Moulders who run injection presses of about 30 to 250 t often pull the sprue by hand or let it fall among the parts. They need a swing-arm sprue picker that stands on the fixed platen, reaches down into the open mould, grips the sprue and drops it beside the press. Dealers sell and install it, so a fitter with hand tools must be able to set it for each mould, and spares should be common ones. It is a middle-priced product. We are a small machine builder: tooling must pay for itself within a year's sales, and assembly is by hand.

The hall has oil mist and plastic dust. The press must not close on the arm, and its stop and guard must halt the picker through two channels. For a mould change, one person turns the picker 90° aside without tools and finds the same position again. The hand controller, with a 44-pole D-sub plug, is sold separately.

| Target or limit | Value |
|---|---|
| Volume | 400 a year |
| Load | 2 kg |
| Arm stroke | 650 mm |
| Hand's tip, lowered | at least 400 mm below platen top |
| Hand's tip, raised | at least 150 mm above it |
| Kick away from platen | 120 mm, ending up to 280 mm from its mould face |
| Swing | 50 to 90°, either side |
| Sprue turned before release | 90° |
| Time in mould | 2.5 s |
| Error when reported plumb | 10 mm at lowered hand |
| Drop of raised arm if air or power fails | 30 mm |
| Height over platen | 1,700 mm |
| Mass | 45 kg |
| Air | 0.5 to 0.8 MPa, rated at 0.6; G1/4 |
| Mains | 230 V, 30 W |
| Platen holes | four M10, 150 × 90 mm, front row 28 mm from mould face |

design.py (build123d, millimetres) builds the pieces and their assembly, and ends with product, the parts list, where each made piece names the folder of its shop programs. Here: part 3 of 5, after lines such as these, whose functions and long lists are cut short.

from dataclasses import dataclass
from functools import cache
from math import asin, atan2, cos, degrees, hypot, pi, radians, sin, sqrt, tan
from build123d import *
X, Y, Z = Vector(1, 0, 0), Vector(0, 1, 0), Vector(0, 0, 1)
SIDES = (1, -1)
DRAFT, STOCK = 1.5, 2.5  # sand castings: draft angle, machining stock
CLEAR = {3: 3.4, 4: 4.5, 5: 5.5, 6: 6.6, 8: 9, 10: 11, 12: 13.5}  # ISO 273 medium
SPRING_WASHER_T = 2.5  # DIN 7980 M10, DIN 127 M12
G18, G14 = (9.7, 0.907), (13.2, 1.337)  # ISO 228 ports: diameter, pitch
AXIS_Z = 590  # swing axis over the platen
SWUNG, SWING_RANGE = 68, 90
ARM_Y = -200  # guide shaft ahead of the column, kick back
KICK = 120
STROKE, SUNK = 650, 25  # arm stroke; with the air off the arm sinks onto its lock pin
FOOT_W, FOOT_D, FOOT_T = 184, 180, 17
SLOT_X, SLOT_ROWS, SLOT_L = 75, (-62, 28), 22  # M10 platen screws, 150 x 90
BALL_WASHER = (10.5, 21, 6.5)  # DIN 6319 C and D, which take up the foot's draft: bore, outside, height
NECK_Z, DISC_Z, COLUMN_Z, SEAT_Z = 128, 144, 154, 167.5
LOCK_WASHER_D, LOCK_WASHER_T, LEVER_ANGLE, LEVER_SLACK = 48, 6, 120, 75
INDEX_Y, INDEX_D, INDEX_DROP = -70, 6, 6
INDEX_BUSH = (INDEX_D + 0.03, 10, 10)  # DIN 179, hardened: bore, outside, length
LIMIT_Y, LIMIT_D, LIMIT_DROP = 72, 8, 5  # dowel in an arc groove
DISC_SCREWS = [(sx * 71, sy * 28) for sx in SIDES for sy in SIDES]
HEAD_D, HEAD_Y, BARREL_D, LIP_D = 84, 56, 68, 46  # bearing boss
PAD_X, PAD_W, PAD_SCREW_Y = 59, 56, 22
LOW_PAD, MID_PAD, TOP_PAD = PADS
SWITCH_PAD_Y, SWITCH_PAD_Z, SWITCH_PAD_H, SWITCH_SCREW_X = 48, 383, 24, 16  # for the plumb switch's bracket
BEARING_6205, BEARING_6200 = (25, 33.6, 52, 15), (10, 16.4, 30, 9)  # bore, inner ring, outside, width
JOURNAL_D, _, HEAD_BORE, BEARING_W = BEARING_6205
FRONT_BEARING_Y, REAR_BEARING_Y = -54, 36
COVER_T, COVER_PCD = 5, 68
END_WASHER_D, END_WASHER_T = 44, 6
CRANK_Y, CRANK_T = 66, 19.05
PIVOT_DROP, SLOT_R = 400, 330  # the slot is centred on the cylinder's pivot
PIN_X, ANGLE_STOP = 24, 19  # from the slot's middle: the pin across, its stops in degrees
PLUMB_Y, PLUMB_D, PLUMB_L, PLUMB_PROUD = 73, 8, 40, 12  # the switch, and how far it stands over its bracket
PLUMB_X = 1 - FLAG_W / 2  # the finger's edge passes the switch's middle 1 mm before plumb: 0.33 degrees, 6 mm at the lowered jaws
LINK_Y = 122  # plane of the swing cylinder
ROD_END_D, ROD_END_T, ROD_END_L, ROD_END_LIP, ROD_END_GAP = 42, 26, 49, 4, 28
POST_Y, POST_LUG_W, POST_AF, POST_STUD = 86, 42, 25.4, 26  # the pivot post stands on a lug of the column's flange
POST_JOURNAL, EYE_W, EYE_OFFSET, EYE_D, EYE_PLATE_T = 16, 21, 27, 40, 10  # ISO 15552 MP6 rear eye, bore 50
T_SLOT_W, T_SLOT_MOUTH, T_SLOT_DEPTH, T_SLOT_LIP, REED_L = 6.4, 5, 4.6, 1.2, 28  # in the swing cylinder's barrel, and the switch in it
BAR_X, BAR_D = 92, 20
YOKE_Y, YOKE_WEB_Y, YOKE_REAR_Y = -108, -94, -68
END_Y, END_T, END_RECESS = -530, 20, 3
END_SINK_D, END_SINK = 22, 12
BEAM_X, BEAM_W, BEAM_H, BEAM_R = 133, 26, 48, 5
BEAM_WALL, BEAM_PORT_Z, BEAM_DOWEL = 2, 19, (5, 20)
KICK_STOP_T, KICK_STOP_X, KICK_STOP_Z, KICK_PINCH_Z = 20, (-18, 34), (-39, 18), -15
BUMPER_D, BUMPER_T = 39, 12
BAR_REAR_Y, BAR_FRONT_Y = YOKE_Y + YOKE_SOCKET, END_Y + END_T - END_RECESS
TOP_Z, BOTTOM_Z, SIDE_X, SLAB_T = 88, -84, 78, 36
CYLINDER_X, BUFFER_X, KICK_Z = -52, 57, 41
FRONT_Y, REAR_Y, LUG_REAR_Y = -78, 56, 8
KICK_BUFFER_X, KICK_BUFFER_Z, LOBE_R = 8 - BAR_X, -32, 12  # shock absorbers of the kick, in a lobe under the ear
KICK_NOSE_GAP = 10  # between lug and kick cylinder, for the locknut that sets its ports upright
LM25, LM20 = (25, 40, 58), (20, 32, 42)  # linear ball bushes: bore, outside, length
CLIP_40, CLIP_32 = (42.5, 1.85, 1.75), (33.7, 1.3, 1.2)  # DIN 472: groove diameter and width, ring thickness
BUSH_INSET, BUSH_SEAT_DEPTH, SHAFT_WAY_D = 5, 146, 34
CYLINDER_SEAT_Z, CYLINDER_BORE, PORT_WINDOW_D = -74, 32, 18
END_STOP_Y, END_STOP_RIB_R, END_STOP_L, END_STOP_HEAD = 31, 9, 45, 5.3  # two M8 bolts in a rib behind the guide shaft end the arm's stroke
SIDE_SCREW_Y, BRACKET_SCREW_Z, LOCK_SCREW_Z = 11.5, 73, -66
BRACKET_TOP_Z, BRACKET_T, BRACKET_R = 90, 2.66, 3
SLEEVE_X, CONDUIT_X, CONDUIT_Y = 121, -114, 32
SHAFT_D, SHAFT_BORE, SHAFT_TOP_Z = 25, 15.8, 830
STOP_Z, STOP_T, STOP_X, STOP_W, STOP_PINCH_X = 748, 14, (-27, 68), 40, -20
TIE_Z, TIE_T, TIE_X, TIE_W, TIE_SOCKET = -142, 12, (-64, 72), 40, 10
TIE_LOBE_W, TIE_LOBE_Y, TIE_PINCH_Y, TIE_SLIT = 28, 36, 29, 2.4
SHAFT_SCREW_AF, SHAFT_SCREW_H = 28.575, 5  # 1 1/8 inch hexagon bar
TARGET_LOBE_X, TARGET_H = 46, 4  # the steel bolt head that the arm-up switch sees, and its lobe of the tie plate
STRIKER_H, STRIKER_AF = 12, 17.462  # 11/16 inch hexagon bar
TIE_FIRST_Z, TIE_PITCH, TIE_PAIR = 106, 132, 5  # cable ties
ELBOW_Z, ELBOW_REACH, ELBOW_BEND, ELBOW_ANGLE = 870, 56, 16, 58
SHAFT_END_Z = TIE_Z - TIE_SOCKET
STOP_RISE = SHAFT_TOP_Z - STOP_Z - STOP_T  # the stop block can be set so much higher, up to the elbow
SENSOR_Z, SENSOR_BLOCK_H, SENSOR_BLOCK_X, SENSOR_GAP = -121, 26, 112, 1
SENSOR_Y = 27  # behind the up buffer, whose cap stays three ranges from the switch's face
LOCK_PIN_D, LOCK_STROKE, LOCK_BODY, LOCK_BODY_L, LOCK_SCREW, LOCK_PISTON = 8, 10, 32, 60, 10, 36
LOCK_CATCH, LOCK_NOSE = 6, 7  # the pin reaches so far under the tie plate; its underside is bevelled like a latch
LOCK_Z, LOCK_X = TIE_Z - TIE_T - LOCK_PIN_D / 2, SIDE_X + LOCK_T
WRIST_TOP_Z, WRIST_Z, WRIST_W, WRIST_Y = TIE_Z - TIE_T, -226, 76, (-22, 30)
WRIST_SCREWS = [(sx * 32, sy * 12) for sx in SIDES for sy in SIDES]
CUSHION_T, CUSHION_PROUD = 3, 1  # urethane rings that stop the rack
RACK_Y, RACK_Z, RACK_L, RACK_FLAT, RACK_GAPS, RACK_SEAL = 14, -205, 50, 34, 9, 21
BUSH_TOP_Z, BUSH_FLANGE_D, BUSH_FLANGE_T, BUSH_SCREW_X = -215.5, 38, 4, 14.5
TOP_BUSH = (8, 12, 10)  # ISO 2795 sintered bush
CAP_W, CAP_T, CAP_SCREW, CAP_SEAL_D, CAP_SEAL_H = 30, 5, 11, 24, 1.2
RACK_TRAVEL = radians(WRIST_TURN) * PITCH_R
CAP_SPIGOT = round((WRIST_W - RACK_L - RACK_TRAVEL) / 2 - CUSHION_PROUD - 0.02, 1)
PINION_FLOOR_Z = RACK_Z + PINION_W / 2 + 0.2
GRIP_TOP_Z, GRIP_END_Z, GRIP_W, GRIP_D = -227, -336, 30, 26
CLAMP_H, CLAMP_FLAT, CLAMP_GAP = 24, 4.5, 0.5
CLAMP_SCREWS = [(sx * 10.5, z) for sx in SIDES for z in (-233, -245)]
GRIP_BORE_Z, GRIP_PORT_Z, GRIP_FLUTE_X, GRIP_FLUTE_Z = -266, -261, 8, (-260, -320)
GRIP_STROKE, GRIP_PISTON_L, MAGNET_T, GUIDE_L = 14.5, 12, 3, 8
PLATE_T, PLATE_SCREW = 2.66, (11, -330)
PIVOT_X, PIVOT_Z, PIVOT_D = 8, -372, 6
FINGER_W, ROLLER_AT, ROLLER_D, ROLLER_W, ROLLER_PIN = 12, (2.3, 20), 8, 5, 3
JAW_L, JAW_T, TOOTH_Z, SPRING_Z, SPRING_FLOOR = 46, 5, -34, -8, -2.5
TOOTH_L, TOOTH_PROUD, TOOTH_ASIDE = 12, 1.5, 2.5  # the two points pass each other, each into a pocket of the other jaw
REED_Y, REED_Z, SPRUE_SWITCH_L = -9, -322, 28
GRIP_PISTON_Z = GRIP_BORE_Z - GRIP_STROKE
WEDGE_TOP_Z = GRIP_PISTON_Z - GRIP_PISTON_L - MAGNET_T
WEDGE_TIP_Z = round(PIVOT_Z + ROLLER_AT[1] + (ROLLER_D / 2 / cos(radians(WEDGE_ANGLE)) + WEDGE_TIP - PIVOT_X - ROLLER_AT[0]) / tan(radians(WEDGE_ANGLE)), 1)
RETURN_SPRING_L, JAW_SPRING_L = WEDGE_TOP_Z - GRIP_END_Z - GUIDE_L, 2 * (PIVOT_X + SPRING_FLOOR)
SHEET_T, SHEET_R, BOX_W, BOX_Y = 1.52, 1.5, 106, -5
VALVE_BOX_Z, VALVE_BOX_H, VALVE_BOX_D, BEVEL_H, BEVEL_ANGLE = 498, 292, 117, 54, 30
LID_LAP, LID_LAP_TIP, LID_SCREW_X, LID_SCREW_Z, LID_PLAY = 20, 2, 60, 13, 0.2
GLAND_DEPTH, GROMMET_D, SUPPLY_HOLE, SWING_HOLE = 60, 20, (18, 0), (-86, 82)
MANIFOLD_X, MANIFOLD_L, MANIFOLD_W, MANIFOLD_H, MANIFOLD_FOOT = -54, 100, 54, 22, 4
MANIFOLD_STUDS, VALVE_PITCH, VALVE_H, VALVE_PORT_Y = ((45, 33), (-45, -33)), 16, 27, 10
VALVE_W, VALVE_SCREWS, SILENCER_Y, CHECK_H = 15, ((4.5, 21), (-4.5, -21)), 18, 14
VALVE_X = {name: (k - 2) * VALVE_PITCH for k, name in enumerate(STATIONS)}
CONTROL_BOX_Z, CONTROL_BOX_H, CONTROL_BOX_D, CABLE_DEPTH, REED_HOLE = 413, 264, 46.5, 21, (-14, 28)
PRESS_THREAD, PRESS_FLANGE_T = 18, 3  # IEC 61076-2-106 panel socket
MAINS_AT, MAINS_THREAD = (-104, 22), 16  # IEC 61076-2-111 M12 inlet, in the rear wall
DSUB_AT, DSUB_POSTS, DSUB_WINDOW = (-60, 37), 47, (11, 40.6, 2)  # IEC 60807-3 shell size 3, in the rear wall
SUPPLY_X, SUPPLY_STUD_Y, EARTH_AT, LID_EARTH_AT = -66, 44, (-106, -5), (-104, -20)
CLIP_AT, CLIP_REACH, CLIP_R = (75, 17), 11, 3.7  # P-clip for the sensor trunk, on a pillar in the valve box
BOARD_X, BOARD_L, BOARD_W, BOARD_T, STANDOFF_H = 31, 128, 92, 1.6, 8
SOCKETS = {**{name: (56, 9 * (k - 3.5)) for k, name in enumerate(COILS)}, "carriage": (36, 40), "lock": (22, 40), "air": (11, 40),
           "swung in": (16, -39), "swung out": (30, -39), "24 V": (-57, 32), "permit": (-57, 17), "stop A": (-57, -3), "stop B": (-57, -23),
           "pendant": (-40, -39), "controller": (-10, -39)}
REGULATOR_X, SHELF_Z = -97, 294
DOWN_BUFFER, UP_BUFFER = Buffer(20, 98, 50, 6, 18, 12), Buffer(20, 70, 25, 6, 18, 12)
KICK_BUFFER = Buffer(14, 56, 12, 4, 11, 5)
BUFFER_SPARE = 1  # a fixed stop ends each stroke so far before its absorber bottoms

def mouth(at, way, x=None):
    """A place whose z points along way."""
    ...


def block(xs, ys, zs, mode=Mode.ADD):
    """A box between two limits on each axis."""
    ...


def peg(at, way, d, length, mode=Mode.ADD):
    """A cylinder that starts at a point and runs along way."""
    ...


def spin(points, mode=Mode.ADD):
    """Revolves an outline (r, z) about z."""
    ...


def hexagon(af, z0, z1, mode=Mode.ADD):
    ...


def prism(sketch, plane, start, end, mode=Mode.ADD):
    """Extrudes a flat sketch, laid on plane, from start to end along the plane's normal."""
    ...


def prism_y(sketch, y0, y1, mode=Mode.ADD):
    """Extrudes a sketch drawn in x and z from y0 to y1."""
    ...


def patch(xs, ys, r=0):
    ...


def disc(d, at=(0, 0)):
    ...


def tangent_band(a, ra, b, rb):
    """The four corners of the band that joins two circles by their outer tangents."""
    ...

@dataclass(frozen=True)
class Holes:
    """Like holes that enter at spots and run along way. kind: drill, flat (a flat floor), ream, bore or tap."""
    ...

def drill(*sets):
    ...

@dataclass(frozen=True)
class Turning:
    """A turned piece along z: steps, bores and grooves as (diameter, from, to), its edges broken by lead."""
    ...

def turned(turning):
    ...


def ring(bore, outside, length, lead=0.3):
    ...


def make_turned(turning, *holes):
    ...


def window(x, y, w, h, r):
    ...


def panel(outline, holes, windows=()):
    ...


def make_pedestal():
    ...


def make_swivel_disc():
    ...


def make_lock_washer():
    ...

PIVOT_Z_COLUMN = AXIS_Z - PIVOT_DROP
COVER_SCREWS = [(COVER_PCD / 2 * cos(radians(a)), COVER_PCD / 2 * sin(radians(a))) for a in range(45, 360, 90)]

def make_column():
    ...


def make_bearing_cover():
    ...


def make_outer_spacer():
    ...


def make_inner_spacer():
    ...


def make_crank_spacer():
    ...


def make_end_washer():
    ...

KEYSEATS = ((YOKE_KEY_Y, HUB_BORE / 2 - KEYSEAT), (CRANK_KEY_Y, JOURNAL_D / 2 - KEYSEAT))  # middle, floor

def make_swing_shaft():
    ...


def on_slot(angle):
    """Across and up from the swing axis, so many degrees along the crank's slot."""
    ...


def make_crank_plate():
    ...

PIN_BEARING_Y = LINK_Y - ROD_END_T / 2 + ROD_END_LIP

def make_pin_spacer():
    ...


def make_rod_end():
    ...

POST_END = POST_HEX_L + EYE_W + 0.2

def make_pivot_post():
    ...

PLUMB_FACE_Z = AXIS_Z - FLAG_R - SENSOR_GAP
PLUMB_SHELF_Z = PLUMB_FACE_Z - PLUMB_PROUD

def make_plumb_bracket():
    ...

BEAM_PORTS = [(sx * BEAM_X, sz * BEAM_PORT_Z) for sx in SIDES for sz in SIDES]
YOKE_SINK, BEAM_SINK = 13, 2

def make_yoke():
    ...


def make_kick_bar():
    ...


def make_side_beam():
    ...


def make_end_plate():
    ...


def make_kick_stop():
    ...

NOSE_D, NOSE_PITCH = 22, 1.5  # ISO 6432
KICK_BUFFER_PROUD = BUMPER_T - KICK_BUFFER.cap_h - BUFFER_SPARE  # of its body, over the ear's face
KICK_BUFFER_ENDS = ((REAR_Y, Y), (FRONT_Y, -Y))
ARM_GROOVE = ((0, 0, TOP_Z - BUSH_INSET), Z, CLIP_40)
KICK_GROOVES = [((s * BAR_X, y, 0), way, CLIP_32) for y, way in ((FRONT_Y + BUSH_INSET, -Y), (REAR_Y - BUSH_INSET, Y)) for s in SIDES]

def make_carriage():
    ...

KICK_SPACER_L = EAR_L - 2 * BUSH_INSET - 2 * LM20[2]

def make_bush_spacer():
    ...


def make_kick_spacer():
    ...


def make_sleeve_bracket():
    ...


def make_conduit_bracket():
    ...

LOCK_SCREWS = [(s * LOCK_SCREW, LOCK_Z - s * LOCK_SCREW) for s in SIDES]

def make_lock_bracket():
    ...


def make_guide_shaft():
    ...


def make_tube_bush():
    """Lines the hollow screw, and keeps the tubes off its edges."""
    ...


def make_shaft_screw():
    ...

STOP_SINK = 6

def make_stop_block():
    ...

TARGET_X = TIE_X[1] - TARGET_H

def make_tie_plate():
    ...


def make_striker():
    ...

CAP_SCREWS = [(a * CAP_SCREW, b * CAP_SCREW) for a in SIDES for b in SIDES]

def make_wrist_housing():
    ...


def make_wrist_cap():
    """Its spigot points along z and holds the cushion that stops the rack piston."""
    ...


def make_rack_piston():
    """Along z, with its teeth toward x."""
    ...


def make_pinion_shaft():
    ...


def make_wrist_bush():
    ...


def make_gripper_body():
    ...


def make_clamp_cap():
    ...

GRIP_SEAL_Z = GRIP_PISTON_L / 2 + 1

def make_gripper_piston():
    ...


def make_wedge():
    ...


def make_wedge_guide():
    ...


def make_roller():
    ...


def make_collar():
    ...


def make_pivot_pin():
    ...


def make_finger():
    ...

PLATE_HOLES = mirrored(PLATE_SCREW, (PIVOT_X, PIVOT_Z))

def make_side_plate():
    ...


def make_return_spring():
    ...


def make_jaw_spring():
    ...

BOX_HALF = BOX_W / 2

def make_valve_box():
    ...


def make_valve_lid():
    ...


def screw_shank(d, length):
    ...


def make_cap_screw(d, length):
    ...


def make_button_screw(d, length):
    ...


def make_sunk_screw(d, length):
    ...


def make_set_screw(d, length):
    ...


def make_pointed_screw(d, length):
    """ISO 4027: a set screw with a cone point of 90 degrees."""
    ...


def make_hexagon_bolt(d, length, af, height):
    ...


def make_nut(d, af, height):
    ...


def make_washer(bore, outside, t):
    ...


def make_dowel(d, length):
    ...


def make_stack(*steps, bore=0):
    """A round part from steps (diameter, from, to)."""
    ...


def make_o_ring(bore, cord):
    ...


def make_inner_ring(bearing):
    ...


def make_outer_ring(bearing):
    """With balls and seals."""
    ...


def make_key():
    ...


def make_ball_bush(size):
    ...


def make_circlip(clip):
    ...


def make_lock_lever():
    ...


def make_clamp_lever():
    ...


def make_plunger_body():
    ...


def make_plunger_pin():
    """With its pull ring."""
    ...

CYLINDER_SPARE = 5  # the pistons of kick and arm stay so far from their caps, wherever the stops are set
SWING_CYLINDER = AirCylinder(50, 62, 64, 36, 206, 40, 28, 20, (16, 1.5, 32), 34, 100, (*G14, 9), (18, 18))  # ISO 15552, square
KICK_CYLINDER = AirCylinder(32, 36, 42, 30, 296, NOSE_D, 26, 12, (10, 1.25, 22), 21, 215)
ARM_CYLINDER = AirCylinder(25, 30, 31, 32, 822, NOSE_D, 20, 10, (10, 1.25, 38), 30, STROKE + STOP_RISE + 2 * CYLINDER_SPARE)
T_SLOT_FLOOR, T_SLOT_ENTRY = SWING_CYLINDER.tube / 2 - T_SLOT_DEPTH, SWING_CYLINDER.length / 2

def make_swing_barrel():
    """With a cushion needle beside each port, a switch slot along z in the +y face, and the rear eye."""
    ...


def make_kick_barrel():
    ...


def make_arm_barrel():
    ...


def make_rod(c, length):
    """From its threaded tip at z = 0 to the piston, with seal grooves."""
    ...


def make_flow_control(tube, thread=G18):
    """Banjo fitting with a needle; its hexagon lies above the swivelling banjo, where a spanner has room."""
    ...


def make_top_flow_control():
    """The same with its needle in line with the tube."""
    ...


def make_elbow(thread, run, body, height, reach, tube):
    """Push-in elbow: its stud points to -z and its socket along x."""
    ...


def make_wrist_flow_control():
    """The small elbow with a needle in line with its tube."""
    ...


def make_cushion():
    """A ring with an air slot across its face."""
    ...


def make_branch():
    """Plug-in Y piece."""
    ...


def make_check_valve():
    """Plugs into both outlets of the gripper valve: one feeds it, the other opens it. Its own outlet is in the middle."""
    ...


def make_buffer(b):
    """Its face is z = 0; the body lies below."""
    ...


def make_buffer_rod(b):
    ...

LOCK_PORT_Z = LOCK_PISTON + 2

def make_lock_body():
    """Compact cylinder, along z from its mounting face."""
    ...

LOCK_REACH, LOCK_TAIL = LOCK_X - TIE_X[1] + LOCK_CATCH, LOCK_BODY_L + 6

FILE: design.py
def make_lock_pin():
    """x is up. An arm that was stopped below the pin pushes it aside as it rises."""
    r = LOCK_PIN_D / 2
    with BuildPart() as part:
        turned(Turning([(LOCK_PIN_D, -LOCK_REACH, LOCK_PISTON), (19.95, LOCK_PISTON, LOCK_PISTON + 10), (LOCK_PIN_D, LOCK_PISTON + 10, LOCK_TAIL), (5, LOCK_TAIL, LOCK_TAIL + 9)]))
        prism_y(panel([(-r, -LOCK_REACH), (LOCK_NOSE - r, -LOCK_REACH), (-r, LOCK_NOSE - LOCK_REACH)], ()), -r, r, Mode.SUBTRACT)
    return part.part


def make_lock_knob():
    with BuildPart() as part:
        spin([(2.5, 0), (4.5, 0), (6, 10), (9, 16), (14, 19), (14, 22), (0, 23), (0, 10), (2.5, 10)])
    return part.part


TIED_D = 8.4


def make_tie(c):
    """Round a cylinder and the tube that lies on it."""
    r, tube = c.tube / 2, (c.tube / 2 + TIED_D / 2, 0)
    with BuildPart() as part:
        with BuildSketch():
            for more, mode in ((1.1, Mode.ADD), (0, Mode.SUBTRACT)):
                Circle(r + more, mode=mode)
                add(disc(TIED_D + 2 * more, tube), mode=mode)
                Polygon(*tangent_band((0, 0), r + more, tube, TIED_D / 2 + more), align=None, mode=mode)
            add(patch((-r - 4.5, -r - 0.5), (-2.5, 2.5)))
        extrude(amount=2.3, both=True)
    return part.part


def make_tube_tie():
    with BuildPart() as part:
        turned(Turning([(TIED_D + 2, -2.3, 2.3)], [(TIED_D - 0.4, -2.3, 2.3)], lead=0))
        block((TIED_D / 2 + 0.5, TIED_D / 2 + 3.5), (-2, 2), (-2.3, 2.3))
    return part.part


def make_shaft_elbow():
    """Conduit elbow: screwed into the shaft at z = 0, its outlet along x."""
    rise = ELBOW_Z - SHAFT_TOP_Z
    with BuildPart() as part:
        with BuildLine(Plane.XZ) as path:
            FilletPolyline((0, 0), (0, rise), (ELBOW_REACH, rise), radius=ELBOW_BEND)
        with BuildSketch():
            Circle(12.5)
            Circle(6.5, mode=Mode.SUBTRACT)
        sweep(path=path.line)
        add(make_stack((18, -12, 0), (30, 0, 22), bore=13))
        with Locations(mouth((ELBOW_REACH - 18, 0, rise), X)):
            add(make_stack((27, 0, 18), bore=13))
    return part.part


SPIRAL_L = 106


def make_spiral_gland():
    coils = [step for k in range(6) for step in ((15, 30 + 11 * k, 35 + 11 * k), (25 - k, 35 + 11 * k, 41 + 11 * k))]
    with BuildPart() as part:
        add(make_stack((20, -10, 0), (25, 0, 30), *coils, (19, 96, SPIRAL_L), bore=12.5))
        with BuildSketch():
            RegularPolygon(13, 6, major_radius=False)
            Circle(10, mode=Mode.SUBTRACT)
        extrude(amount=6)
    return part.part


CONDUIT_D, FITTING_H = 34, 36


def make_conduit_fitting():
    return make_turned(Turning([(32, -11, 0), (43, 0, 7), (39, 7, 14), (42, 14, FITTING_H)], [(27, -11, 14), (CONDUIT_D + 0.5, 14, FITTING_H)]))


def make_press_socket():
    return make_stack((14, -13, -7), (PRESS_THREAD, -7, 0), (22, 0, PRESS_FLANGE_T), (16, PRESS_FLANGE_T, PRESS_FLANGE_T + 7))


PRESS_PLUG_L = 43


def make_press_plug():
    """Coupling ring, body and bend boot."""
    with BuildPart() as part:
        spin([(0, 7.5), (8, 7.5), (8, 0), (10.5, 0), (10.5, 11), (9.5, 11), (9.5, 12), (10.5, 12), (10, 28), (7, PRESS_PLUG_L), (5, PRESS_PLUG_L), (5, 20), (0, 20)])
    return part.part


def make_mains_inlet():
    with BuildPart() as part:
        turned(Turning([(MAINS_THREAD, -9, 0), (12, 0, 17)]))
        hexagon(19, 0, 5)
        peg((0, 0, 17), -Z, 9.5, 9, Mode.SUBTRACT)
    return part.part


DSUB_BACK = 8


def make_controller_socket():
    """D-sub socket with two threaded inserts; its flange bears on z = 0 from inside the box."""
    with BuildPart() as part:
        prism(window(0, 0, 53, 12.5, 1), Plane.XY, -1, 0)
        prism(window(0, 0, 39, 10.5, 2), Plane.XY, -DSUB_BACK, -1)
        with BuildSketch() as shell:
            Trapezoid(39.2, 7.9, 80)
            fillet(shell.vertices(), 2.5)
        extrude(amount=6)
        for s in SIDES:
            peg((s * DSUB_POSTS / 2, 0, 0), -Z, 5.5, 5)
            peg((s * DSUB_POSTS / 2, 0, 0), -Z, 3, 5, Mode.SUBTRACT)
    return part.part


def make_jack_post():
    with BuildPart() as part:
        spin([*screw_shank(3, 6), (1.5, 0), (0, 0)])
        hexagon(5, 0, 4.5)
        peg((0, 0, 4.5), -Z, 3, 3.5, Mode.SUBTRACT)
    return part.part


def make_grommet():
    return make_stack((GROMMET_D + 4, -2, 0), (GROMMET_D, 0, SHEET_T), (GROMMET_D + 4, SHEET_T, SHEET_T + 2), bore=14)


JUNCTION_X, JUNCTION_T, JUNCTION_W = SIDE_X + BRACKET_T, 20, 36


def make_junction():
    """Sensor splitter; x runs up and z away from the bracket."""
    with BuildPart() as part:
        prism(patch((-10, 9), (-JUNCTION_W / 2, JUNCTION_W / 2), 2), Plane.XY, 0, JUNCTION_T)
        drill(Holes("drill", CLEAR[5], JUNCTION_T, Z, [(0, s * SIDE_SCREW_Y, 0) for s in SIDES], through=True),
              Holes("flat", 9.5, 6, -Z, [(0, s * SIDE_SCREW_Y, JUNCTION_T) for s in SIDES]),
              *(Holes("flat", 7, 1.5, Y * -s, [(0, s * JUNCTION_W / 2, z) for z in (5, 15)]) for s in SIDES))
    return part.part


REED_SCREW_X = REED_L / 2 - 4


def make_reed_switch():
    """For a T-slot, on whose floor is z = 0; its set screw jacks it against the lips."""
    with BuildPart() as part:
        for width, top in ((T_SLOT_W - 0.2, T_SLOT_DEPTH - T_SLOT_LIP), (T_SLOT_MOUTH - 0.2, T_SLOT_DEPTH)):
            block((-REED_L / 2, REED_L / 2), (-width / 2, width / 2), (0.2, top))
        peg((REED_SCREW_X, 0, 0), Z, 3, T_SLOT_DEPTH, Mode.SUBTRACT)
    return part.part


def make_sprue_switch():
    """Reed switch with a slotted tab, by which it is set; x runs up."""
    with BuildPart() as part:
        block((8, SPRUE_SWITCH_L), (-4, 8), (0, 6))
        block((-7, 8), (-3.5, 3.5), (0, 2))
        with BuildSketch():
            SlotCenterToCenter(7, CLEAR[3])
        extrude(amount=2, mode=Mode.SUBTRACT)
    return part.part


def make_manifold():
    half = MANIFOLD_L / 2
    with BuildPart() as part:
        block((-half, half), (-38, 38), (0, MANIFOLD_FOOT))
        block((-half, half), (-MANIFOLD_W / 2, MANIFOLD_W / 2), (0, MANIFOLD_H))
        drill(Holes("drill", CLEAR[4], MANIFOLD_FOOT, Z, [(x, y, 0) for x, y in MANIFOLD_STUDS], through=True),
              Holes("flat", 3, 10, -Z, [(v + x, y, MANIFOLD_H) for v in VALVE_X.values() for x, y in VALVE_SCREWS]),
              Holes("flat", G14[0], 10, X, [(-half, 0, MANIFOLD_H / 2)]), Holes("flat", 5, MANIFOLD_L, X, [(-half, 0, MANIFOLD_H / 2)]),
              Holes("flat", G18[0], 8, -X, [(half, s * SILENCER_Y, MANIFOLD_H / 2) for s in SIDES]),
              Holes("flat", 5, MANIFOLD_L - 8, -X, [(half, s * SILENCER_Y, MANIFOLD_H / 2 - 3) for s in SIDES]))
    return part.part


COIL_Y, PORT_H = 38, 6


def make_valve(coils, tube):
    with BuildPart() as part:
        block((-VALVE_W / 2, VALVE_W / 2), (-27, 27), (0, VALVE_H))
        for s in SIDES[:coils]:
            block((0.5 - VALVE_W / 2, VALVE_W / 2 - 0.5), (s * 27, s * 49), (5, VALVE_H + 6))
        for s in SIDES:
            peg((0, s * VALVE_PORT_Y, VALVE_H), Z, 13, PORT_H)
            peg((0, s * VALVE_PORT_Y, VALVE_H), Z, tube, PORT_H, Mode.SUBTRACT)
        drill(Holes("drill", 3.2, VALVE_H, Z, [(x, y, 0) for x, y in VALVE_SCREWS], through=True))
    return part.part


PRESSURE_SWITCH_REACH, PRESSURE_SWITCH_H = 26, 12


def make_pressure_switch():
    """On a swivelling stud that points to -z; its lead leaves along x."""
    with BuildPart() as part:
        turned(Turning([(5, -4, 0), (8, 0, 2)], lead=0.4))
        block((-6, PRESSURE_SWITCH_REACH), (-6.5, 6.5), (2, PRESSURE_SWITCH_H))
    return part.part


REGULATOR_W, REGULATOR_H, AIR_PORT_Z, GAUGE_Z = 36, 35, -25, -17


def make_regulator():
    """Body, spring bonnet and filter element; z = 0 is the face that bears on the bracket."""
    half = REGULATOR_W / 2
    with BuildPart() as part:
        prism(patch((-half, half), (-half, half), 5), Plane.XY, -REGULATOR_H, 0)
        add(make_stack((28, 0, 12), (24, 12, 17)))
        add(make_stack((27, -66, -61), (19, -61, -REGULATOR_H)))
        drill(*(Holes("flat", G14[0], 10, Y * -s, [(0, s * half, AIR_PORT_Z)]) for s in SIDES), Holes("flat", G18[0], 8, X, [(-half, 0, GAUGE_Z)]))
    return part.part


def make_regulator_knob():
    with BuildPart() as part:
        with BuildSketch():
            Circle(10)
            with PolarLocations(10.6, 10):
                Circle(1.5, mode=Mode.SUBTRACT)
        extrude(amount=32)
    return part.part


BOWL_L = 70


def make_bowl():
    with BuildPart() as part:
        spin([(17.5, 0), (17.5, -54), (6, -BOWL_L), (3, -BOWL_L), (3, 2 - BOWL_L), (5, 2 - BOWL_L), (15.3, -53), (15.3, 0)])
    return part.part


def make_drain():
    return make_stack((5, -9, -4), (10, -4, 0), (6, 0, 2), (9, 2, 10), bore=2)


def make_gauge():
    with BuildPart() as part:
        turned(Turning([(G18[0], -7, 0), (14, 0, 8), (37, 8, 32)], lead=1))
        peg((0, 0, 32), -Z, 32, 1.5, Mode.SUBTRACT)
    return part.part


SUPPLY_H = 28


def make_ball_washer():
    """Its seat leans with the casting's draft, falling toward +y."""
    bore, outside, height = BALL_WASHER
    with BuildPart() as part:
        turned(Turning([(outside, -1, height)], [(bore, -1, height)], lead=0.3))
        split(bisect_by=Plane.XY.rotated((-DRAFT, 0, 0)))
    return part.part


def make_power_supply():
    with BuildPart() as part:
        block((-25.5, 25.5), (-39, 39), (0, SUPPLY_H))
        block((-25.5, 25.5), (25, 39), (14, SUPPLY_H), Mode.SUBTRACT)
        block((-21, 21), (27, 37), (14, 22))
        block((-6, 6), (-SUPPLY_STUD_Y - 4, SUPPLY_STUD_Y + 4), (0, 1))
        drill(Holes("drill", CLEAR[3], 1, Z, [(0, s * SUPPLY_STUD_Y, 0) for s in SIDES], through=True))
    return part.part


def make_earth_lug():
    with BuildPart() as part:
        add(make_washer(4.3, 8, 0.8))
        block((-2, 2), (3, 14), (0, 0.8))
        block((-2, 2), (8, 14), (0, 3.5))
    return part.part


def make_cable_clip():
    """P-clip; the cable runs along x."""
    with BuildPart() as part:
        block((-4.75, 4.75), (-CLIP_REACH, 5), (0, 2))
        peg((-4.75, -CLIP_REACH, CLIP_R), X, 2 * CLIP_R, 9.5)
        peg((-4.75, -CLIP_REACH, CLIP_R), X, 5, 9.5, Mode.SUBTRACT)
        peg((0, 0, 0), Z, CLEAR[4], 2, Mode.SUBTRACT)
    return part.part

PILLAR_L = CONTROL_BOX_D - SHEET_T


def make_pillar():
    with BuildPart() as part:
        hexagon(7, 0, PILLAR_L)
        drill(Holes("flat", 4, 12, Z, [(0, 0, 0)]), Holes("flat", 4, 12, -Z, [(0, 0, PILLAR_L)]))
    return part.part


def make_stud(d, length):
    with BuildPart() as part:
        spin([(0, 0), (d / 2, 0), (d / 2, length - 0.12 * d), (0.38 * d, length), (0, length)])
    return part.part


# ---------------------------------------------------------------- places

GROUND = Location()
SWING = Pos(0, 0, AXIS_Z) * Rot(0, -SWUNG, 0)
ARM = SWING * Pos(0, ARM_Y, 0)
ACROSS, UP = X.rotate(Axis.Y, -SWUNG), Z.rotate(Axis.Y, -SWUNG)
VALVES = mouth((-PAD_X, BOX_Y, VALVE_BOX_Z), -X, Z)
MANIFOLD = VALVES * Pos(MANIFOLD_X, 0, SHEET_T)
VALVE_LID = mouth((-PAD_X - VALVE_BOX_D, BOX_Y - LID_PLAY, VALVE_BOX_Z), X, -Z)
CONTROLS = mouth((PAD_X, BOX_Y, CONTROL_BOX_Z), X, Z)
BOARD = CONTROLS * Pos(BOARD_X, 0, STANDOFF_H)
WAY_ENDS = [mouth((s * PAD_X, 0, TOP_PAD), X * s) for s in (-1, 1)]
CLIP = VALVES * Pos(*CLIP_AT, CONTROL_BOX_D)
LID_EARTH = CONTROLS * mouth((*LID_EARTH_AT, CONTROL_BOX_D), -Z, X)
REGULATOR = Pos(REGULATOR_X, 0, SHELF_Z)
PRESS_SOCKET = CONTROLS * mouth((-CONTROL_BOX_H / 2, 0, CABLE_DEPTH), -X, Y)
MAINS_INLET = CONTROLS * mouth((MAINS_AT[0], -BOX_HALF, MAINS_AT[1]), -Y, Z)
CONTROLLER_SOCKET = CONTROLS * mouth((DSUB_AT[0], SHEET_T - BOX_HALF, DSUB_AT[1]), -Y, X)
PLUMB_SWITCH = mouth((PLUMB_X, PLUMB_Y, PLUMB_FACE_Z), -Z, X)


def point(frame, *xyz):
    return (frame * Pos(*xyz)).position


PIN_ANGLE = degrees(asin(PIN_X / SLOT_R))
PIN_Z = on_slot(PIN_ANGLE)[1]
FOOT_PIVOT, CRANK_PIN = Vector(0, LINK_Y, PIVOT_Z_COLUMN), point(SWING, PIN_X, LINK_Y, PIN_Z)
LINK, LINK_OUT = (CRANK_PIN - FOOT_PIVOT).normalized(), (CRANK_PIN - FOOT_PIVOT).length - SLOT_R
SWING_BARREL = mouth(FOOT_PIVOT + LINK * (SWING_CYLINDER.length + EYE_OFFSET), -LINK, Y)
SWING_ROD_L = SLOT_R - ROD_END_GAP - EYE_OFFSET - SWING_CYLINDER.cap_l - SWING_CYLINDER.piston
KICK_BARREL = ARM * mouth((-BAR_X, FRONT_Y - KICK_NOSE_GAP, KICK_Z), -Y, Z)
KICK_BUFFERS = [ARM * mouth((KICK_BUFFER_X, y, KICK_BUFFER_Z), out, X) * Pos(0, 0, KICK_BUFFER_PROUD) for y, out in KICK_BUFFER_ENDS]
KICK_BUFFER_IN = KICK_BUFFER.stroke - BUFFER_SPARE  # the rear one is pressed in so far
REAR_STOP_Y, FRONT_STOP_Y = ARM_Y + REAR_Y + BUMPER_T + KICK_STOP_T, ARM_Y + FRONT_Y - KICK - BUMPER_T
KICK_SPARE = YOKE_Y - REAR_STOP_Y + CYLINDER_SPARE  # of the cylinder's stroke, behind the carriage as it stands
KICK_ROD_L = YOKE_WEB_Y - ARM_Y - FRONT_Y + KICK_NOSE_GAP + KICK_CYLINDER.front + KICK_CYLINDER.stroke - KICK_SPARE
ARM_BARREL = ARM * mouth((CYLINDER_X, 0, CYLINDER_SEAT_Z), Z, -Y)
ROD_TIP_Z = WRIST_TOP_Z - 14
ARM_ROD_L = CYLINDER_SEAT_Z + ARM_CYLINDER.front + CYLINDER_SPARE + STOP_RISE + STROKE - SUNK - ROD_TIP_Z
DOWN_STOP_Z, UP_STOP_Z = STOP_Z - STROKE + SUNK, TIE_Z + SUNK
DOWN_FACE_Z, UP_FACE_Z = DOWN_STOP_Z - DOWN_BUFFER.cap_h - BUFFER_SPARE, UP_STOP_Z + STRIKER_H + UP_BUFFER.cap_h + BUFFER_SPARE
LOCK = ARM * mouth((LOCK_X, 0, LOCK_Z), X, Z)
FINGERS = [ARM * mouth((s * PIVOT_X, 0, PIVOT_Z), Y * -s, X * s) for s in SIDES]
ELBOW = ARM * Pos(0, 0, SHAFT_TOP_Z) * Rot(0, 0, ELBOW_ANGLE)
LEVER_WAY = X.rotate(Axis.Z, LEVER_ANGLE)

# Fittings, each with its tube socket along x
SWING_PORTS = [SWING_BARREL * mouth((SWING_CYLINDER.seat, 0, z), X, -Y) for z in SWING_CYLINDER.ports]
KICK_PORTS = [KICK_BARREL * mouth((KICK_CYLINDER.seat, 0, z), X, way) for z, way in zip(KICK_CYLINDER.ports, (Vector(0, 0.3, -1), Vector(0, 1, -0.7)))]
ARM_PORT, TOP_PORT = [ARM_BARREL * mouth((ARM_CYLINDER.seat, 0, z), X, way) for z, way in zip(ARM_CYLINDER.ports, (-Y, -Z))]
WRIST_PORTS = [ARM * mouth((s * (WRIST_W / 2 + CAP_T), RACK_Y, RACK_Z), X * s, Y) for s in SIDES]
GRIP_PORT = ARM * mouth((-GRIP_W / 2, 0, GRIP_PORT_Z), -X, Y)
LOCK_PORT = LOCK * mouth((LOCK_BODY / 2, 0, LOCK_PORT_Z), X, -Y)
AIR_OUT = REGULATOR * mouth((0, -REGULATOR_W / 2, AIR_PORT_Z), -Y, Vector(0.35, 0, 1))
SMALL_ELBOW, LARGE_ELBOW = (5, 4, 9, 6, 12, 4), (G14[0], 8, 15, 10, 16, 8)  # thread, its length, body, socket height and reach, tube
PRESSURE_PORT = MANIFOLD * mouth((MANIFOLD_L / 2, 0, MANIFOLD_H / 2), X, Z)
# The swung-out switch lies over the piston's magnet at the end of its stroke, whatever angle is set.
REED_ALONG = SWING_CYLINDER.front + SWING_CYLINDER.piston / 2
SWING_SWITCH = SWING_BARREL * mouth((0, T_SLOT_FLOOR, REED_ALONG), Y, -Z)
# The loop of tube to the arm cylinder's lower port: places and headings, and those of its three ties
ARM_LOOP = [(-46, -35, -126, Vector(-0.45, 0, -1)), (-64, -35, -148, Vector(-1, 0, -0.1)), (-86, -34, -130, Vector(-0.55, 0, 1)), (-97, -32, -88, Vector(0.25, 0, 1))]
TUBE_TIES = [ARM * mouth(spot[:3], spot[3], Y) for spot in (ARM_LOOP[0], *ARM_LOOP[2:])]


def valve_port(station, s):
    return MANIFOLD * Pos(VALVE_X[station], s * VALVE_PORT_Y, MANIFOLD_H + VALVE_H + PORT_H)


def socket(name):
    return BOARD * Pos(*SOCKETS[name], BOARD_T + 8)


if __name__ == "__main__":
    m3x6, m4x8, m5x10, m6x10 = make_button_screw(3, 6), make_button_screw(4, 8), make_cap_screw(5, 10), make_cap_screw(6, 10)
    m12x30, m10_nut, m10_washer, m4_nut = make_cap_screw(12, 30), make_nut(10, 16, 8.4), make_washer(10.5, 20, 2), make_nut(4, 7, 3.2)
    rod_nut, m20_nut, m4_stud = make_nut(10, 16, 5), make_nut(20, 30, 10), make_stud(4, 12)
    key, small_elbow, grommet = make_key(), make_elbow(*SMALL_ELBOW), make_grommet()
    kick_stop, bumper, piston_seal = make_kick_stop(), make_washer(BAR_D + 1, BUMPER_D, BUMPER_T), make_o_ring(17, 1.8)
    conduit_fitting, conduit_nut = make_conduit_fitting(), make_nut(32, 41, 7)
    platen_screw = make_cap_screw(10, 21)  # M10 x 40, drawn as far as the platen
    platen_seats = [mouth((s * SLOT_X, y, FOOT_T - abs(y) * tan(radians(DRAFT))), Z, X * y) for y in SLOT_ROWS for s in SIDES]
    swing_bearings = [SWING * mouth((0, y, 0), Y) for y in (FRONT_BEARING_Y, REAR_BEARING_Y)]
    pin_bearings = [SWING * mouth((PIN_X, PIN_BEARING_Y + k * BEARING_6200[3], PIN_Z), Y) for k in range(2)]
    angle_stops = [on_slot(s * ANGLE_STOP) for s in SIDES]
    wrist_caps = [ARM * mouth((s * WRIST_W / 2, RACK_Y, RACK_Z), X * -s, Z) for s in SIDES]
    rack = ARM * mouth((RACK_TRAVEL / 2, RACK_Y, RACK_Z), X, -Y)

    def times(piece, places):
        return [place * piece for place in places]

    assembly = Compound(children=[
        GROUND * make_pedestal(),  # Pedestal-1
        *times(make_ball_washer(), platen_seats),  # Platen washer
        *times(platen_screw, [seat * Pos(0, 0, BALL_WASHER[2]) for seat in platen_seats]),  # Platen screw
        Pos(0, INDEX_Y, DISC_Z - INDEX_BUSH[2]) * make_turned(ring(*INDEX_BUSH)),  # Index bush-1
        Pos(0, 0, DISC_Z) * make_swivel_disc(),  # Swivel disc-1
        Pos(0, LIMIT_Y, DISC_Z - LIMIT_DROP) * make_dowel(LIMIT_D, 20),  # Limit pin-1
        Pos(0, 0, NECK_Z - LOCK_WASHER_T) * make_lock_washer(),  # Lock washer-1
        mouth((0, 0, NECK_Z - LOCK_WASHER_T), -Z, LEVER_WAY) * make_lock_lever(),  # Ratchet lever-1
        GROUND * make_column(),  # Column-1
        *times(make_cap_screw(10, 25), [Pos(x, y, SEAT_Z + SPRING_WASHER_T) for x, y in DISC_SCREWS]),  # Disc screw
        *times(make_washer(10.2, 16, SPRING_WASHER_T), [Pos(x, y, SEAT_Z) for x, y in DISC_SCREWS]),  # Disc washer
        Pos(0, INDEX_Y, COLUMN_Z) * make_plunger_body(),  # Plunger body-1
        Pos(0, INDEX_Y, COLUMN_Z) * make_plunger_pin(),  # Plunger pin-1

        *times(make_outer_ring(BEARING_6205), swing_bearings),  # Swing bearing outer
        *times(make_inner_ring(BEARING_6205), swing_bearings),  # Swing bearing inner
        SWING * mouth((0, FRONT_BEARING_Y + BEARING_W, 0), Y) * make_outer_spacer(),  # Outer spacer-1
        SWING * mouth((0, FRONT_BEARING_Y + BEARING_W, 0), Y) * make_inner_spacer(),  # Inner spacer-1
        mouth((0, -HEAD_Y, AXIS_Z), -Y, X) * make_bearing_cover(),  # Bearing cover-1
        *times(make_sunk_screw(5, 16), [mouth((x, -HEAD_Y - COVER_T, AXIS_Z + z), -Y) for x, z in COVER_SCREWS]),  # Cover screw
        SWING * mouth((0, 0, 0), Y, X) * make_swing_shaft(),  # Swing shaft-1
        *times(key, [SWING * mouth((floor, y, 0), X, Y) for y, floor in KEYSEATS]),  # Key
        SWING * mouth((0, REAR_BEARING_Y + BEARING_W, 0), Y, X) * make_crank_spacer(),  # Crank spacer-1
        SWING * mouth((0, CRANK_Y + CRANK_T, 0), -Y, X) * make_crank_plate(),  # Crank plate-1
        SWING * mouth((0, CRANK_Y + CRANK_T, 0), Y) * make_washer(21, 37, 3),  # Shaft washer-1
        SWING * mouth((0, CRANK_Y + CRANK_T + 3, 0), Y) * m20_nut,  # Shaft nut-1
        *times(make_button_screw(10, 30), [SWING * mouth((x, CRANK_Y + CRANK_T, z), Y) for x, z in angle_stops]),  # Angle stop
        *times(m10_washer, [SWING * mouth((x, CRANK_Y, z), -Y) for x, z in (*angle_stops, (PIN_X, PIN_Z))]),  # Slot washer
        *times(m10_nut, [SWING * mouth((x, CRANK_Y - 2, z), -Y) for x, z in (*angle_stops, (PIN_X, PIN_Z))]),  # Slot nut
        SWING * mouth((PIN_X, CRANK_Y + CRANK_T, PIN_Z), Y) * make_pin_spacer(),  # Pin spacer-1
        SWING * mouth((PIN_X, LINK_Y + BEARING_6200[3], PIN_Z), Y) * make_cap_screw(10, 80),  # Crank pin-1
        *times(make_outer_ring(BEARING_6200), pin_bearings),  # Pin bearing outer
        *times(make_inner_ring(BEARING_6200), pin_bearings),  # Pin bearing inner
        mouth(CRANK_PIN - Y * ROD_END_T / 2, Y, -LINK) * make_rod_end(),  # Rod end-1
        mouth(CRANK_PIN - LINK * ROD_END_L, -LINK, Y) * make_nut(16, 24, 8),  # Rod end nut-1
        mouth(CRANK_PIN - LINK * ROD_END_GAP, -LINK) * make_rod(SWING_CYLINDER, SWING_ROD_L),  # Swing rod-1
        SWING_BARREL * make_swing_barrel(),  # Swing cylinder-1
        *times(make_flow_control(6, G14), SWING_PORTS),  # Swing flow control
        SWING_SWITCH * make_reed_switch(),  # Swing switch-1
        SWING_SWITCH * Pos(REED_SCREW_X, 0, 4) * make_set_screw(3, 4),  # Swing switch screw-1
        mouth((0, POST_Y, PIVOT_Z_COLUMN), Y, X) * make_pivot_post(),  # Pivot post-1
        mouth((0, POST_Y + POST_END, PIVOT_Z_COLUMN), Y) * make_washer(8.4, 24, 2),  # Post washer-1
        mouth((0, POST_Y + POST_END + 2, PIVOT_Z_COLUMN), Y) * make_cap_screw(8, 16),  # Post screw-1
        mouth((PLUMB_X, SWITCH_PAD_Y, PLUMB_SHELF_Z), -Z, Y) * make_plumb_bracket(),  # Plumb bracket-1
        *times(make_washer(5.3, 10, 1), [mouth((s * SWITCH_SCREW_X, SWITCH_PAD_Y + BRACKET_T, SWITCH_PAD_Z), Y) for s in SIDES]),  # Plumb bracket washer
        *times(make_hexagon_bolt(5, 12, 8, 3.5), [mouth((s * SWITCH_SCREW_X, SWITCH_PAD_Y + BRACKET_T + 1, SWITCH_PAD_Z), Y) for s in SIDES]),  # Plumb bracket screw
        PLUMB_SWITCH * make_turned(Turning([(PLUMB_D, 0, PLUMB_L)])),  # Plumb switch-1
        *times(make_nut(PLUMB_D, 13, 4), [PLUMB_SWITCH * Pos(0, 0, PLUMB_PROUD + z) for z in (-4, BRACKET_T)]),  # Plumb switch nut

        SWING * make_yoke(),  # Yoke-1
        SWING * mouth((0, YOKE_Y, 0), -Y) * make_end_washer(),  # End washer-1
        SWING * mouth((0, YOKE_Y - END_WASHER_T, 0), -Y) * make_cap_screw(10, 25),  # Yoke screw-1
        *times(make_kick_bar(), [SWING * mouth((s * BAR_X, BAR_REAR_Y, 0), -Y) for s in SIDES]),  # Kick bar
        *times(m12x30, [SWING * mouth((s * BAR_X, YOKE_REAR_Y - YOKE_SINK, 0), Y) for s in SIDES]),  # Bar screw
        *times(make_side_beam(), [SWING * mouth((s * BEAM_X, YOKE_Y, 0), -Y, X) for s in SIDES]),  # Side beam
        *times(make_cap_screw(5, 25), [SWING * mouth((x, YOKE_WEB_Y - BEAM_SINK, z), Y) for x, z in BEAM_PORTS]),  # Beam screw
        SWING * mouth((0, END_Y + END_T, 0), -Y, X) * make_end_plate(),  # End plate-1
        *times(make_dowel(*BEAM_DOWEL), [SWING * mouth((x, BAR_FRONT_Y - BEAM_DOWEL[1] / 2, z), Y) for x, z in BEAM_PORTS]),  # Beam dowel
        *times(make_washer(12.2, 21.1, SPRING_WASHER_T), [SWING * mouth((s * BAR_X, END_Y + END_SINK, 0), -Y) for s in SIDES]),  # Plate washer
        *times(m12x30, [SWING * mouth((s * BAR_X, END_Y + END_SINK - SPRING_WASHER_T, 0), -Y) for s in SIDES]),  # Plate screw
        *times(kick_stop, [SWING * mouth((-BAR_X, y, 0), -Y, X) for y in (REAR_STOP_Y, FRONT_STOP_Y)]),  # Kick stop
        *times(bumper, [SWING * mouth((-BAR_X, y, 0), Y) for y in (ARM_Y + REAR_Y, FRONT_STOP_Y)]),  # Bumper
        SWING * mouth((KICK_STOP_X[1] - BAR_X, REAR_STOP_Y - KICK_STOP_T / 2, KICK_PINCH_Z), X) * make_cap_screw(6, 50),  # Rear stop screw-1
        SWING * mouth((KICK_STOP_X[1] - BAR_X, FRONT_STOP_Y - KICK_STOP_T / 2, KICK_PINCH_Z), X, Z) * make_clamp_lever(),  # Clamp lever-1
        SWING * mouth((-BAR_X, YOKE_WEB_Y, KICK_Z), -Y) * make_rod(KICK_CYLINDER, KICK_ROD_L),  # Kick rod-1
        SWING * mouth((-BAR_X, YOKE_Y, KICK_Z), -Y) * rod_nut,  # Kick rod nut-1

        ARM * make_carriage(),  # Carriage-1
        *times(make_ball_bush(LM20), [ARM * mouth((s * BAR_X, FRONT_Y + BUSH_INSET + k * (LM20[2] + KICK_SPACER_L), 0), Y) for k in range(2) for s in SIDES]),  # Kick bush
        *times(make_kick_spacer(), [ARM * mouth((s * BAR_X, FRONT_Y + BUSH_INSET + LM20[2], 0), Y) for s in SIDES]),  # Kick spacer
        *times(make_circlip(CLIP_32), [ARM * mouth(start, way) for start, way, _ in KICK_GROOVES]),  # Kick circlip
        *times(make_ball_bush(LM25), [ARM * Pos(0, 0, TOP_Z - depth) for depth in (BUSH_INSET + LM25[2], BUSH_SEAT_DEPTH)]),  # Arm bush
        ARM * Pos(0, 0, TOP_Z - BUSH_SEAT_DEPTH + LM25[2]) * make_bush_spacer(),  # Bush spacer-1
        ARM * mouth(*ARM_GROOVE[:2]) * make_circlip(CLIP_40),  # Arm circlip-1
        KICK_BARREL * make_kick_barrel(),  # Kick cylinder-1
        ARM_BARREL * make_arm_barrel(),  # Arm cylinder-1
        *times(make_nut(NOSE_D, 32, 8), [ARM * mouth((CYLINDER_X, 0, BOTTOM_Z), -Z, X), ARM * mouth((-BAR_X, FRONT_Y, KICK_Z), -Y, X)]),  # Nose nut
        *times(make_flow_control(6), KICK_PORTS),  # Flow control
        ARM_PORT * make_flow_control(8),  # Arm flow control-1
        *times(make_tube_tie(), TUBE_TIES),  # Tube tie
        *times(make_buffer(KICK_BUFFER), KICK_BUFFERS),  # Kick buffer
        *times(make_buffer_rod(KICK_BUFFER), [KICK_BUFFERS[0] * Pos(0, 0, -KICK_BUFFER_IN), KICK_BUFFERS[1]]),  # Kick buffer rod
        *times(make_nut(KICK_BUFFER.d, 19, 5), [place * Pos(0, 0, -KICK_BUFFER_PROUD) for place in KICK_BUFFERS]),  # Kick buffer nut
        TOP_PORT * make_top_flow_control(),  # Top flow control-1
        *times(make_tie(ARM_CYLINDER), [ARM * mouth((CYLINDER_X, 0, TIE_FIRST_Z + k * TIE_PITCH + s * TIE_PAIR), Z, -Y) for k in range(5) for s in SIDES]),  # Cable tie
        ARM * Pos(BUFFER_X, 0, DOWN_FACE_Z) * make_buffer(DOWN_BUFFER),  # Down buffer-1
        ARM * Pos(BUFFER_X, 0, DOWN_FACE_Z) * make_buffer_rod(DOWN_BUFFER),  # Down buffer rod-1
        ARM * mouth((BUFFER_X, 0, UP_FACE_Z), -Z) * make_buffer(UP_BUFFER),  # Up buffer-1
        ARM * mouth((BUFFER_X, 0, UP_FACE_Z), -Z) * make_buffer_rod(UP_BUFFER),  # Up buffer rod-1
        *times(make_nut(20, 26, 8), [ARM * mouth((BUFFER_X, 0, z), way, Y) for z, way in ((TOP_Z, Z), (BOTTOM_Z, -Z))]),  # Buffer nut
        *times(make_hexagon_bolt(8, END_STOP_L, 13, END_STOP_HEAD), [ARM * mouth((0, END_STOP_Y, z), way, X) * Pos(0, 0, -END_STOP_HEAD) for z, way in ((DOWN_STOP_Z, Z), (UP_STOP_Z, -Z))]),  # End stop
        *times(make_nut(8, 13, 6.8), [ARM * mouth((0, END_STOP_Y, z), way, X) for z, way in ((TOP_Z, Z), (BOTTOM_Z, -Z))]),  # End stop nut
        ARM * mouth((SIDE_X, 0, BRACKET_TOP_Z), -Z, X) * make_sleeve_bracket(),  # Sleeve bracket-1
        ARM * mouth((JUNCTION_X, 0, BRACKET_SCREW_Z), X, Z) * make_junction(),  # Junction-1
        *times(make_cap_screw(5, 25), [ARM * mouth((JUNCTION_X + JUNCTION_T - 6, s * SIDE_SCREW_Y, BRACKET_SCREW_Z), X) for s in SIDES]),  # Junction screw
        ARM * Pos(SLEEVE_X, 0, BRACKET_TOP_Z) * make_spiral_gland(),  # Spiral gland-1
        ARM * mouth((SLEEVE_X, 0, BRACKET_TOP_Z - BRACKET_T), -Z, Y) * make_nut(20, 26, 6),  # Spiral gland nut-1
        ARM * mouth((-SIDE_X, 0, BRACKET_TOP_Z), -Z, -X) * make_conduit_bracket(),  # Conduit bracket-1
        *times(m5x10, [ARM * mouth((-SIDE_X - BRACKET_T, s * SIDE_SCREW_Y, BRACKET_SCREW_Z), -X) for s in SIDES]),  # Bracket screw
        *times(conduit_fitting, [VALVES * mouth((VALVE_BOX_H / 2, 0, GLAND_DEPTH), X), ARM * Pos(CONDUIT_X, CONDUIT_Y, BRACKET_TOP_Z)]),  # Conduit fitting
        *times(conduit_nut, [VALVES * mouth((VALVE_BOX_H / 2 - SHEET_T, 0, GLAND_DEPTH), -X, Y), ARM * mouth((CONDUIT_X, CONDUIT_Y, BRACKET_TOP_Z - BRACKET_T), -Z, Y)]),  # Conduit nut
        ARM * make_lock_bracket(),  # Lock bracket-1
        *times(make_cap_screw(5, 16), [ARM * mouth((LOCK_X, s * SIDE_SCREW_Y, LOCK_SCREW_Z), X) for s in SIDES]),  # Lock bracket screw
        LOCK * make_lock_body(),  # Lock cylinder-1
        LOCK * make_lock_pin(),  # Lock pin-1
        LOCK * Pos(0, 0, LOCK_TAIL) * make_lock_knob(),  # Lock knob-1
        *times(make_cap_screw(4, 16), [ARM * mouth((SIDE_X, y, z), -X) for y, z in LOCK_SCREWS]),  # Lock screw
        ARM * mouth((TIE_X[1] + SENSOR_GAP, SENSOR_Y, SENSOR_Z), X) * make_turned(Turning([(18, 0, 44)])),  # Arm switch-1
        ARM * mouth((SENSOR_BLOCK_X, SENSOR_Y, SENSOR_Z), X, Y) * make_nut(18, 24, 4),  # Switch nut-1

        ARM * Pos(0, 0, SHAFT_END_Z) * make_guide_shaft(),  # Guide shaft-1
        ELBOW * make_shaft_elbow(),  # Shaft elbow-1
        ARM * Pos(0, 0, STOP_Z) * make_stop_block(),  # Stop block-1
        ARM * mouth((STOP_PINCH_X, STOP_SINK - STOP_W / 2, STOP_Z + STOP_T / 2), -Y) * make_cap_screw(5, 30),  # Stop screw-1
        ARM * Pos(0, 0, WRIST_TOP_Z) * make_tie_plate(),  # Tie plate-1
        ARM * mouth((0, 0, WRIST_TOP_Z), -Z, Y) * make_shaft_screw(),  # Shaft screw-1
        ARM * mouth((0, 0, WRIST_TOP_Z - SHAFT_SCREW_H), -Z, Y) * make_tube_bush(),  # Tube bush-1
        ARM * mouth((-TIE_LOBE_W / 2, TIE_PINCH_Y, TIE_Z - TIE_T / 2), -X) * make_cap_screw(5, 25),  # Tie screw-1
        ARM * mouth((TARGET_X, SENSOR_Y, TIE_Z - TIE_T / 2), X, Y) * make_hexagon_bolt(6, 12, 10, TARGET_H),  # Switch target-1
        ARM * Pos(BUFFER_X, 0, TIE_Z) * make_striker(),  # Striker-1
        ARM * Pos(CYLINDER_X, 0, ROD_TIP_Z) * make_rod(ARM_CYLINDER, ARM_ROD_L),  # Arm rod-1
        *times(rod_nut, [ARM * mouth((CYLINDER_X, 0, z), way, Y) for z, way in ((TIE_Z, Z), (WRIST_TOP_Z, -Z))]),  # Arm rod nut

        ARM * make_wrist_housing(),  # Wrist housing-1
        *times(make_cap_screw(4, 20), [ARM * Pos(x, y, TIE_Z) for x, y in WRIST_SCREWS]),  # Wrist screw
        *times(make_wrist_cap(), wrist_caps),  # Wrist cap
        *times(make_o_ring(21, 1.5), [cap * Pos(0, 0, CAP_SEAL_H / 2) for cap in wrist_caps]),  # Cap seal
        *times(make_cushion(), [cap * Pos(0, 0, CAP_SPIGOT + CUSHION_PROUD - CUSHION_T) for cap in wrist_caps]),  # Rack cushion
        *times(make_cap_screw(3, 10), [cap * mouth((x, y, -CAP_T), -Z) for cap in wrist_caps for x, y in CAP_SCREWS]),  # Cap screw
        rack * make_rack_piston(),  # Rack piston-1
        *times(piston_seal, [rack * Pos(0, 0, s * RACK_SEAL) for s in SIDES]),  # Rack seal
        ARM * Pos(0, 0, PINION_FLOOR_Z) * make_turned(ring(*TOP_BUSH)),  # Top bush-1
        ARM * make_pinion_shaft(),  # Pinion shaft-1
        ARM * Pos(0, 0, WRIST_Z) * make_wrist_bush(),  # Wrist bush-1
        *times(make_sunk_screw(3, 10), [ARM * mouth((s * BUSH_SCREW_X, 0, WRIST_Z), -Z) for s in SIDES]),  # Bush screw
        *times(make_wrist_flow_control(), WRIST_PORTS),  # Wrist flow control
        *times(small_elbow, [GRIP_PORT, LOCK_PORT]),  # Small elbow

        ARM * make_gripper_body(),  # Gripper body-1
        ARM * mouth((0, -CLAMP_FLAT, GRIP_TOP_Z), -Y, X) * make_clamp_cap(),  # Clamp cap-1
        *times(make_cap_screw(4, 20), [ARM * mouth((x, -GRIP_D / 2, z), -Y) for x, z in CLAMP_SCREWS]),  # Clamp screw
        ARM * Pos(0, 0, GRIP_PISTON_Z - GRIP_PISTON_L) * make_gripper_piston(),  # Gripper piston-1
        ARM * Pos(0, 0, GRIP_PISTON_Z - GRIP_PISTON_L + GRIP_SEAL_Z) * piston_seal,  # Piston seal-1
        ARM * Pos(0, 0, WEDGE_TOP_Z) * make_washer(5.2, 19, MAGNET_T),  # Piston magnet-1

        ARM * Pos(0, 0, WEDGE_TIP_Z) * make_wedge(),  # Wedge-1
        ARM * Pos(0, 0, GRIP_END_Z + GUIDE_L) * make_return_spring(),  # Return spring-1
        ARM * Pos(0, 0, GRIP_END_Z) * make_wedge_guide(),  # Wedge guide-1
        *times(make_side_plate(), [ARM * mouth((0, s * GRIP_D / 2, 0), Y * s, X * -s) for s in (-1, 1)]),  # Side plate
        *times(make_button_screw(3, 8), [ARM * mouth((x, s * (GRIP_D / 2 + PLATE_T), z), Y * s) for s in (-1, 1) for x, z in PLATE_HOLES]),  # Side screw
        *times(make_pivot_pin(), [finger * Pos(0, 0, -GRIP_D / 2) for finger in FINGERS]),  # Pivot pin
        *times(make_collar(), [ARM * mouth((x * PIVOT_X, s * GRIP_D / 2, PIVOT_Z), Y * -s) for s in (-1, 1) for x in SIDES]),  # Collar
        *times(make_finger(), FINGERS),  # Finger
        *times(make_roller(), [finger * Pos(*ROLLER_AT, -ROLLER_W / 2) for finger in FINGERS]),  # Roller
        *times(make_dowel(ROLLER_PIN, FINGER_W), [finger * Pos(*ROLLER_AT, -FINGER_W / 2) for finger in FINGERS]),  # Roller pin
        *times(make_pointed_screw(3, TOOTH_L), [finger * mouth((TOOTH_L - TOOTH_PROUD - PIVOT_X, TOOTH_Z, TOOTH_ASIDE), X) for finger in FINGERS]),  # Jaw tooth
        *times(make_nut(3, 5.5, 2.4), [finger * mouth((JAW_T - PIVOT_X, TOOTH_Z, TOOTH_ASIDE), X) for finger in FINGERS]),  # Tooth nut
        ARM * mouth((-JAW_SPRING_L / 2, 0, PIVOT_Z + SPRING_Z), X) * make_jaw_spring(),  # Jaw spring-1
        ARM * mouth((-GRIP_W / 2, REED_Y, REED_Z), -X, Z) * make_sprue_switch(),  # Sprue switch-1
        ARM * mouth((-GRIP_W / 2 - 2, REED_Y, REED_Z), -X) * m3x6,  # Switch screw-1

        VALVES * make_valve_box(),  # Valve box-1
        *times(m6x10, [mouth((s * (PAD_X + SHEET_T), y * PAD_SCREW_Y, z), X * s) for s, pads in ((-1, (MID_PAD, TOP_PAD)), (1, (LOW_PAD, TOP_PAD))) for z in pads for y in SIDES]),  # Box screw
        VALVE_LID * make_valve_lid(),  # Valve lid-1
        *times(make_stack((5.4, -0.9, 0), (7.9, 0, 2), bore=4), [VALVES * mouth((s * LID_SCREW_X, BOX_HALF - SHEET_T, VALVE_BOX_D - LID_SCREW_Z), -Y) for s in SIDES]),  # Clinch nut
        *times(m4x8, [VALVES * mouth((s * LID_SCREW_X, BOX_HALF + SHEET_T, VALVE_BOX_D - LID_SCREW_Z), Y) for s in SIDES]),  # Valve lid screw
        *times(m4_stud, [VALVES * Pos(MANIFOLD_X + x, y, 0) for x, y in MANIFOLD_STUDS]),  # Manifold stud
        MANIFOLD * make_manifold(),  # Manifold-1
        *times(m4_nut, [MANIFOLD * Pos(x, y, MANIFOLD_FOOT) for x, y in MANIFOLD_STUDS]),  # Manifold nut
        MANIFOLD * Pos(VALVE_X["swing"], 0, MANIFOLD_H) * make_valve(2, 6),  # Swing valve-1
        MANIFOLD * Pos(VALVE_X["kick"], 0, MANIFOLD_H) * make_valve(2, 6),  # Kick valve-1
        MANIFOLD * Pos(VALVE_X["gripper"], 0, MANIFOLD_H) * make_valve(2, 4),  # Gripper valve-1
        MANIFOLD * Pos(VALVE_X["arm"], 0, MANIFOLD_H) * make_valve(2, 8),  # Arm valve-1
        MANIFOLD * Pos(VALVE_X["lock"], 0, MANIFOLD_H) * make_valve(1, 4),  # Lock valve-1
        *times(make_cap_screw(3, 35), [MANIFOLD * Pos(v + x, y, MANIFOLD_H + VALVE_H) for v in VALVE_X.values() for x, y in VALVE_SCREWS]),  # Valve screw
        *times(make_branch(), [valve_port("swing", s) for s in SIDES]),  # Branch
        valve_port("lock", -1) * make_stack((4, -5, 0), (6, 0, 8)),  # Blanking plug-1
        valve_port("gripper", 0) * make_check_valve(),  # Check valve-1
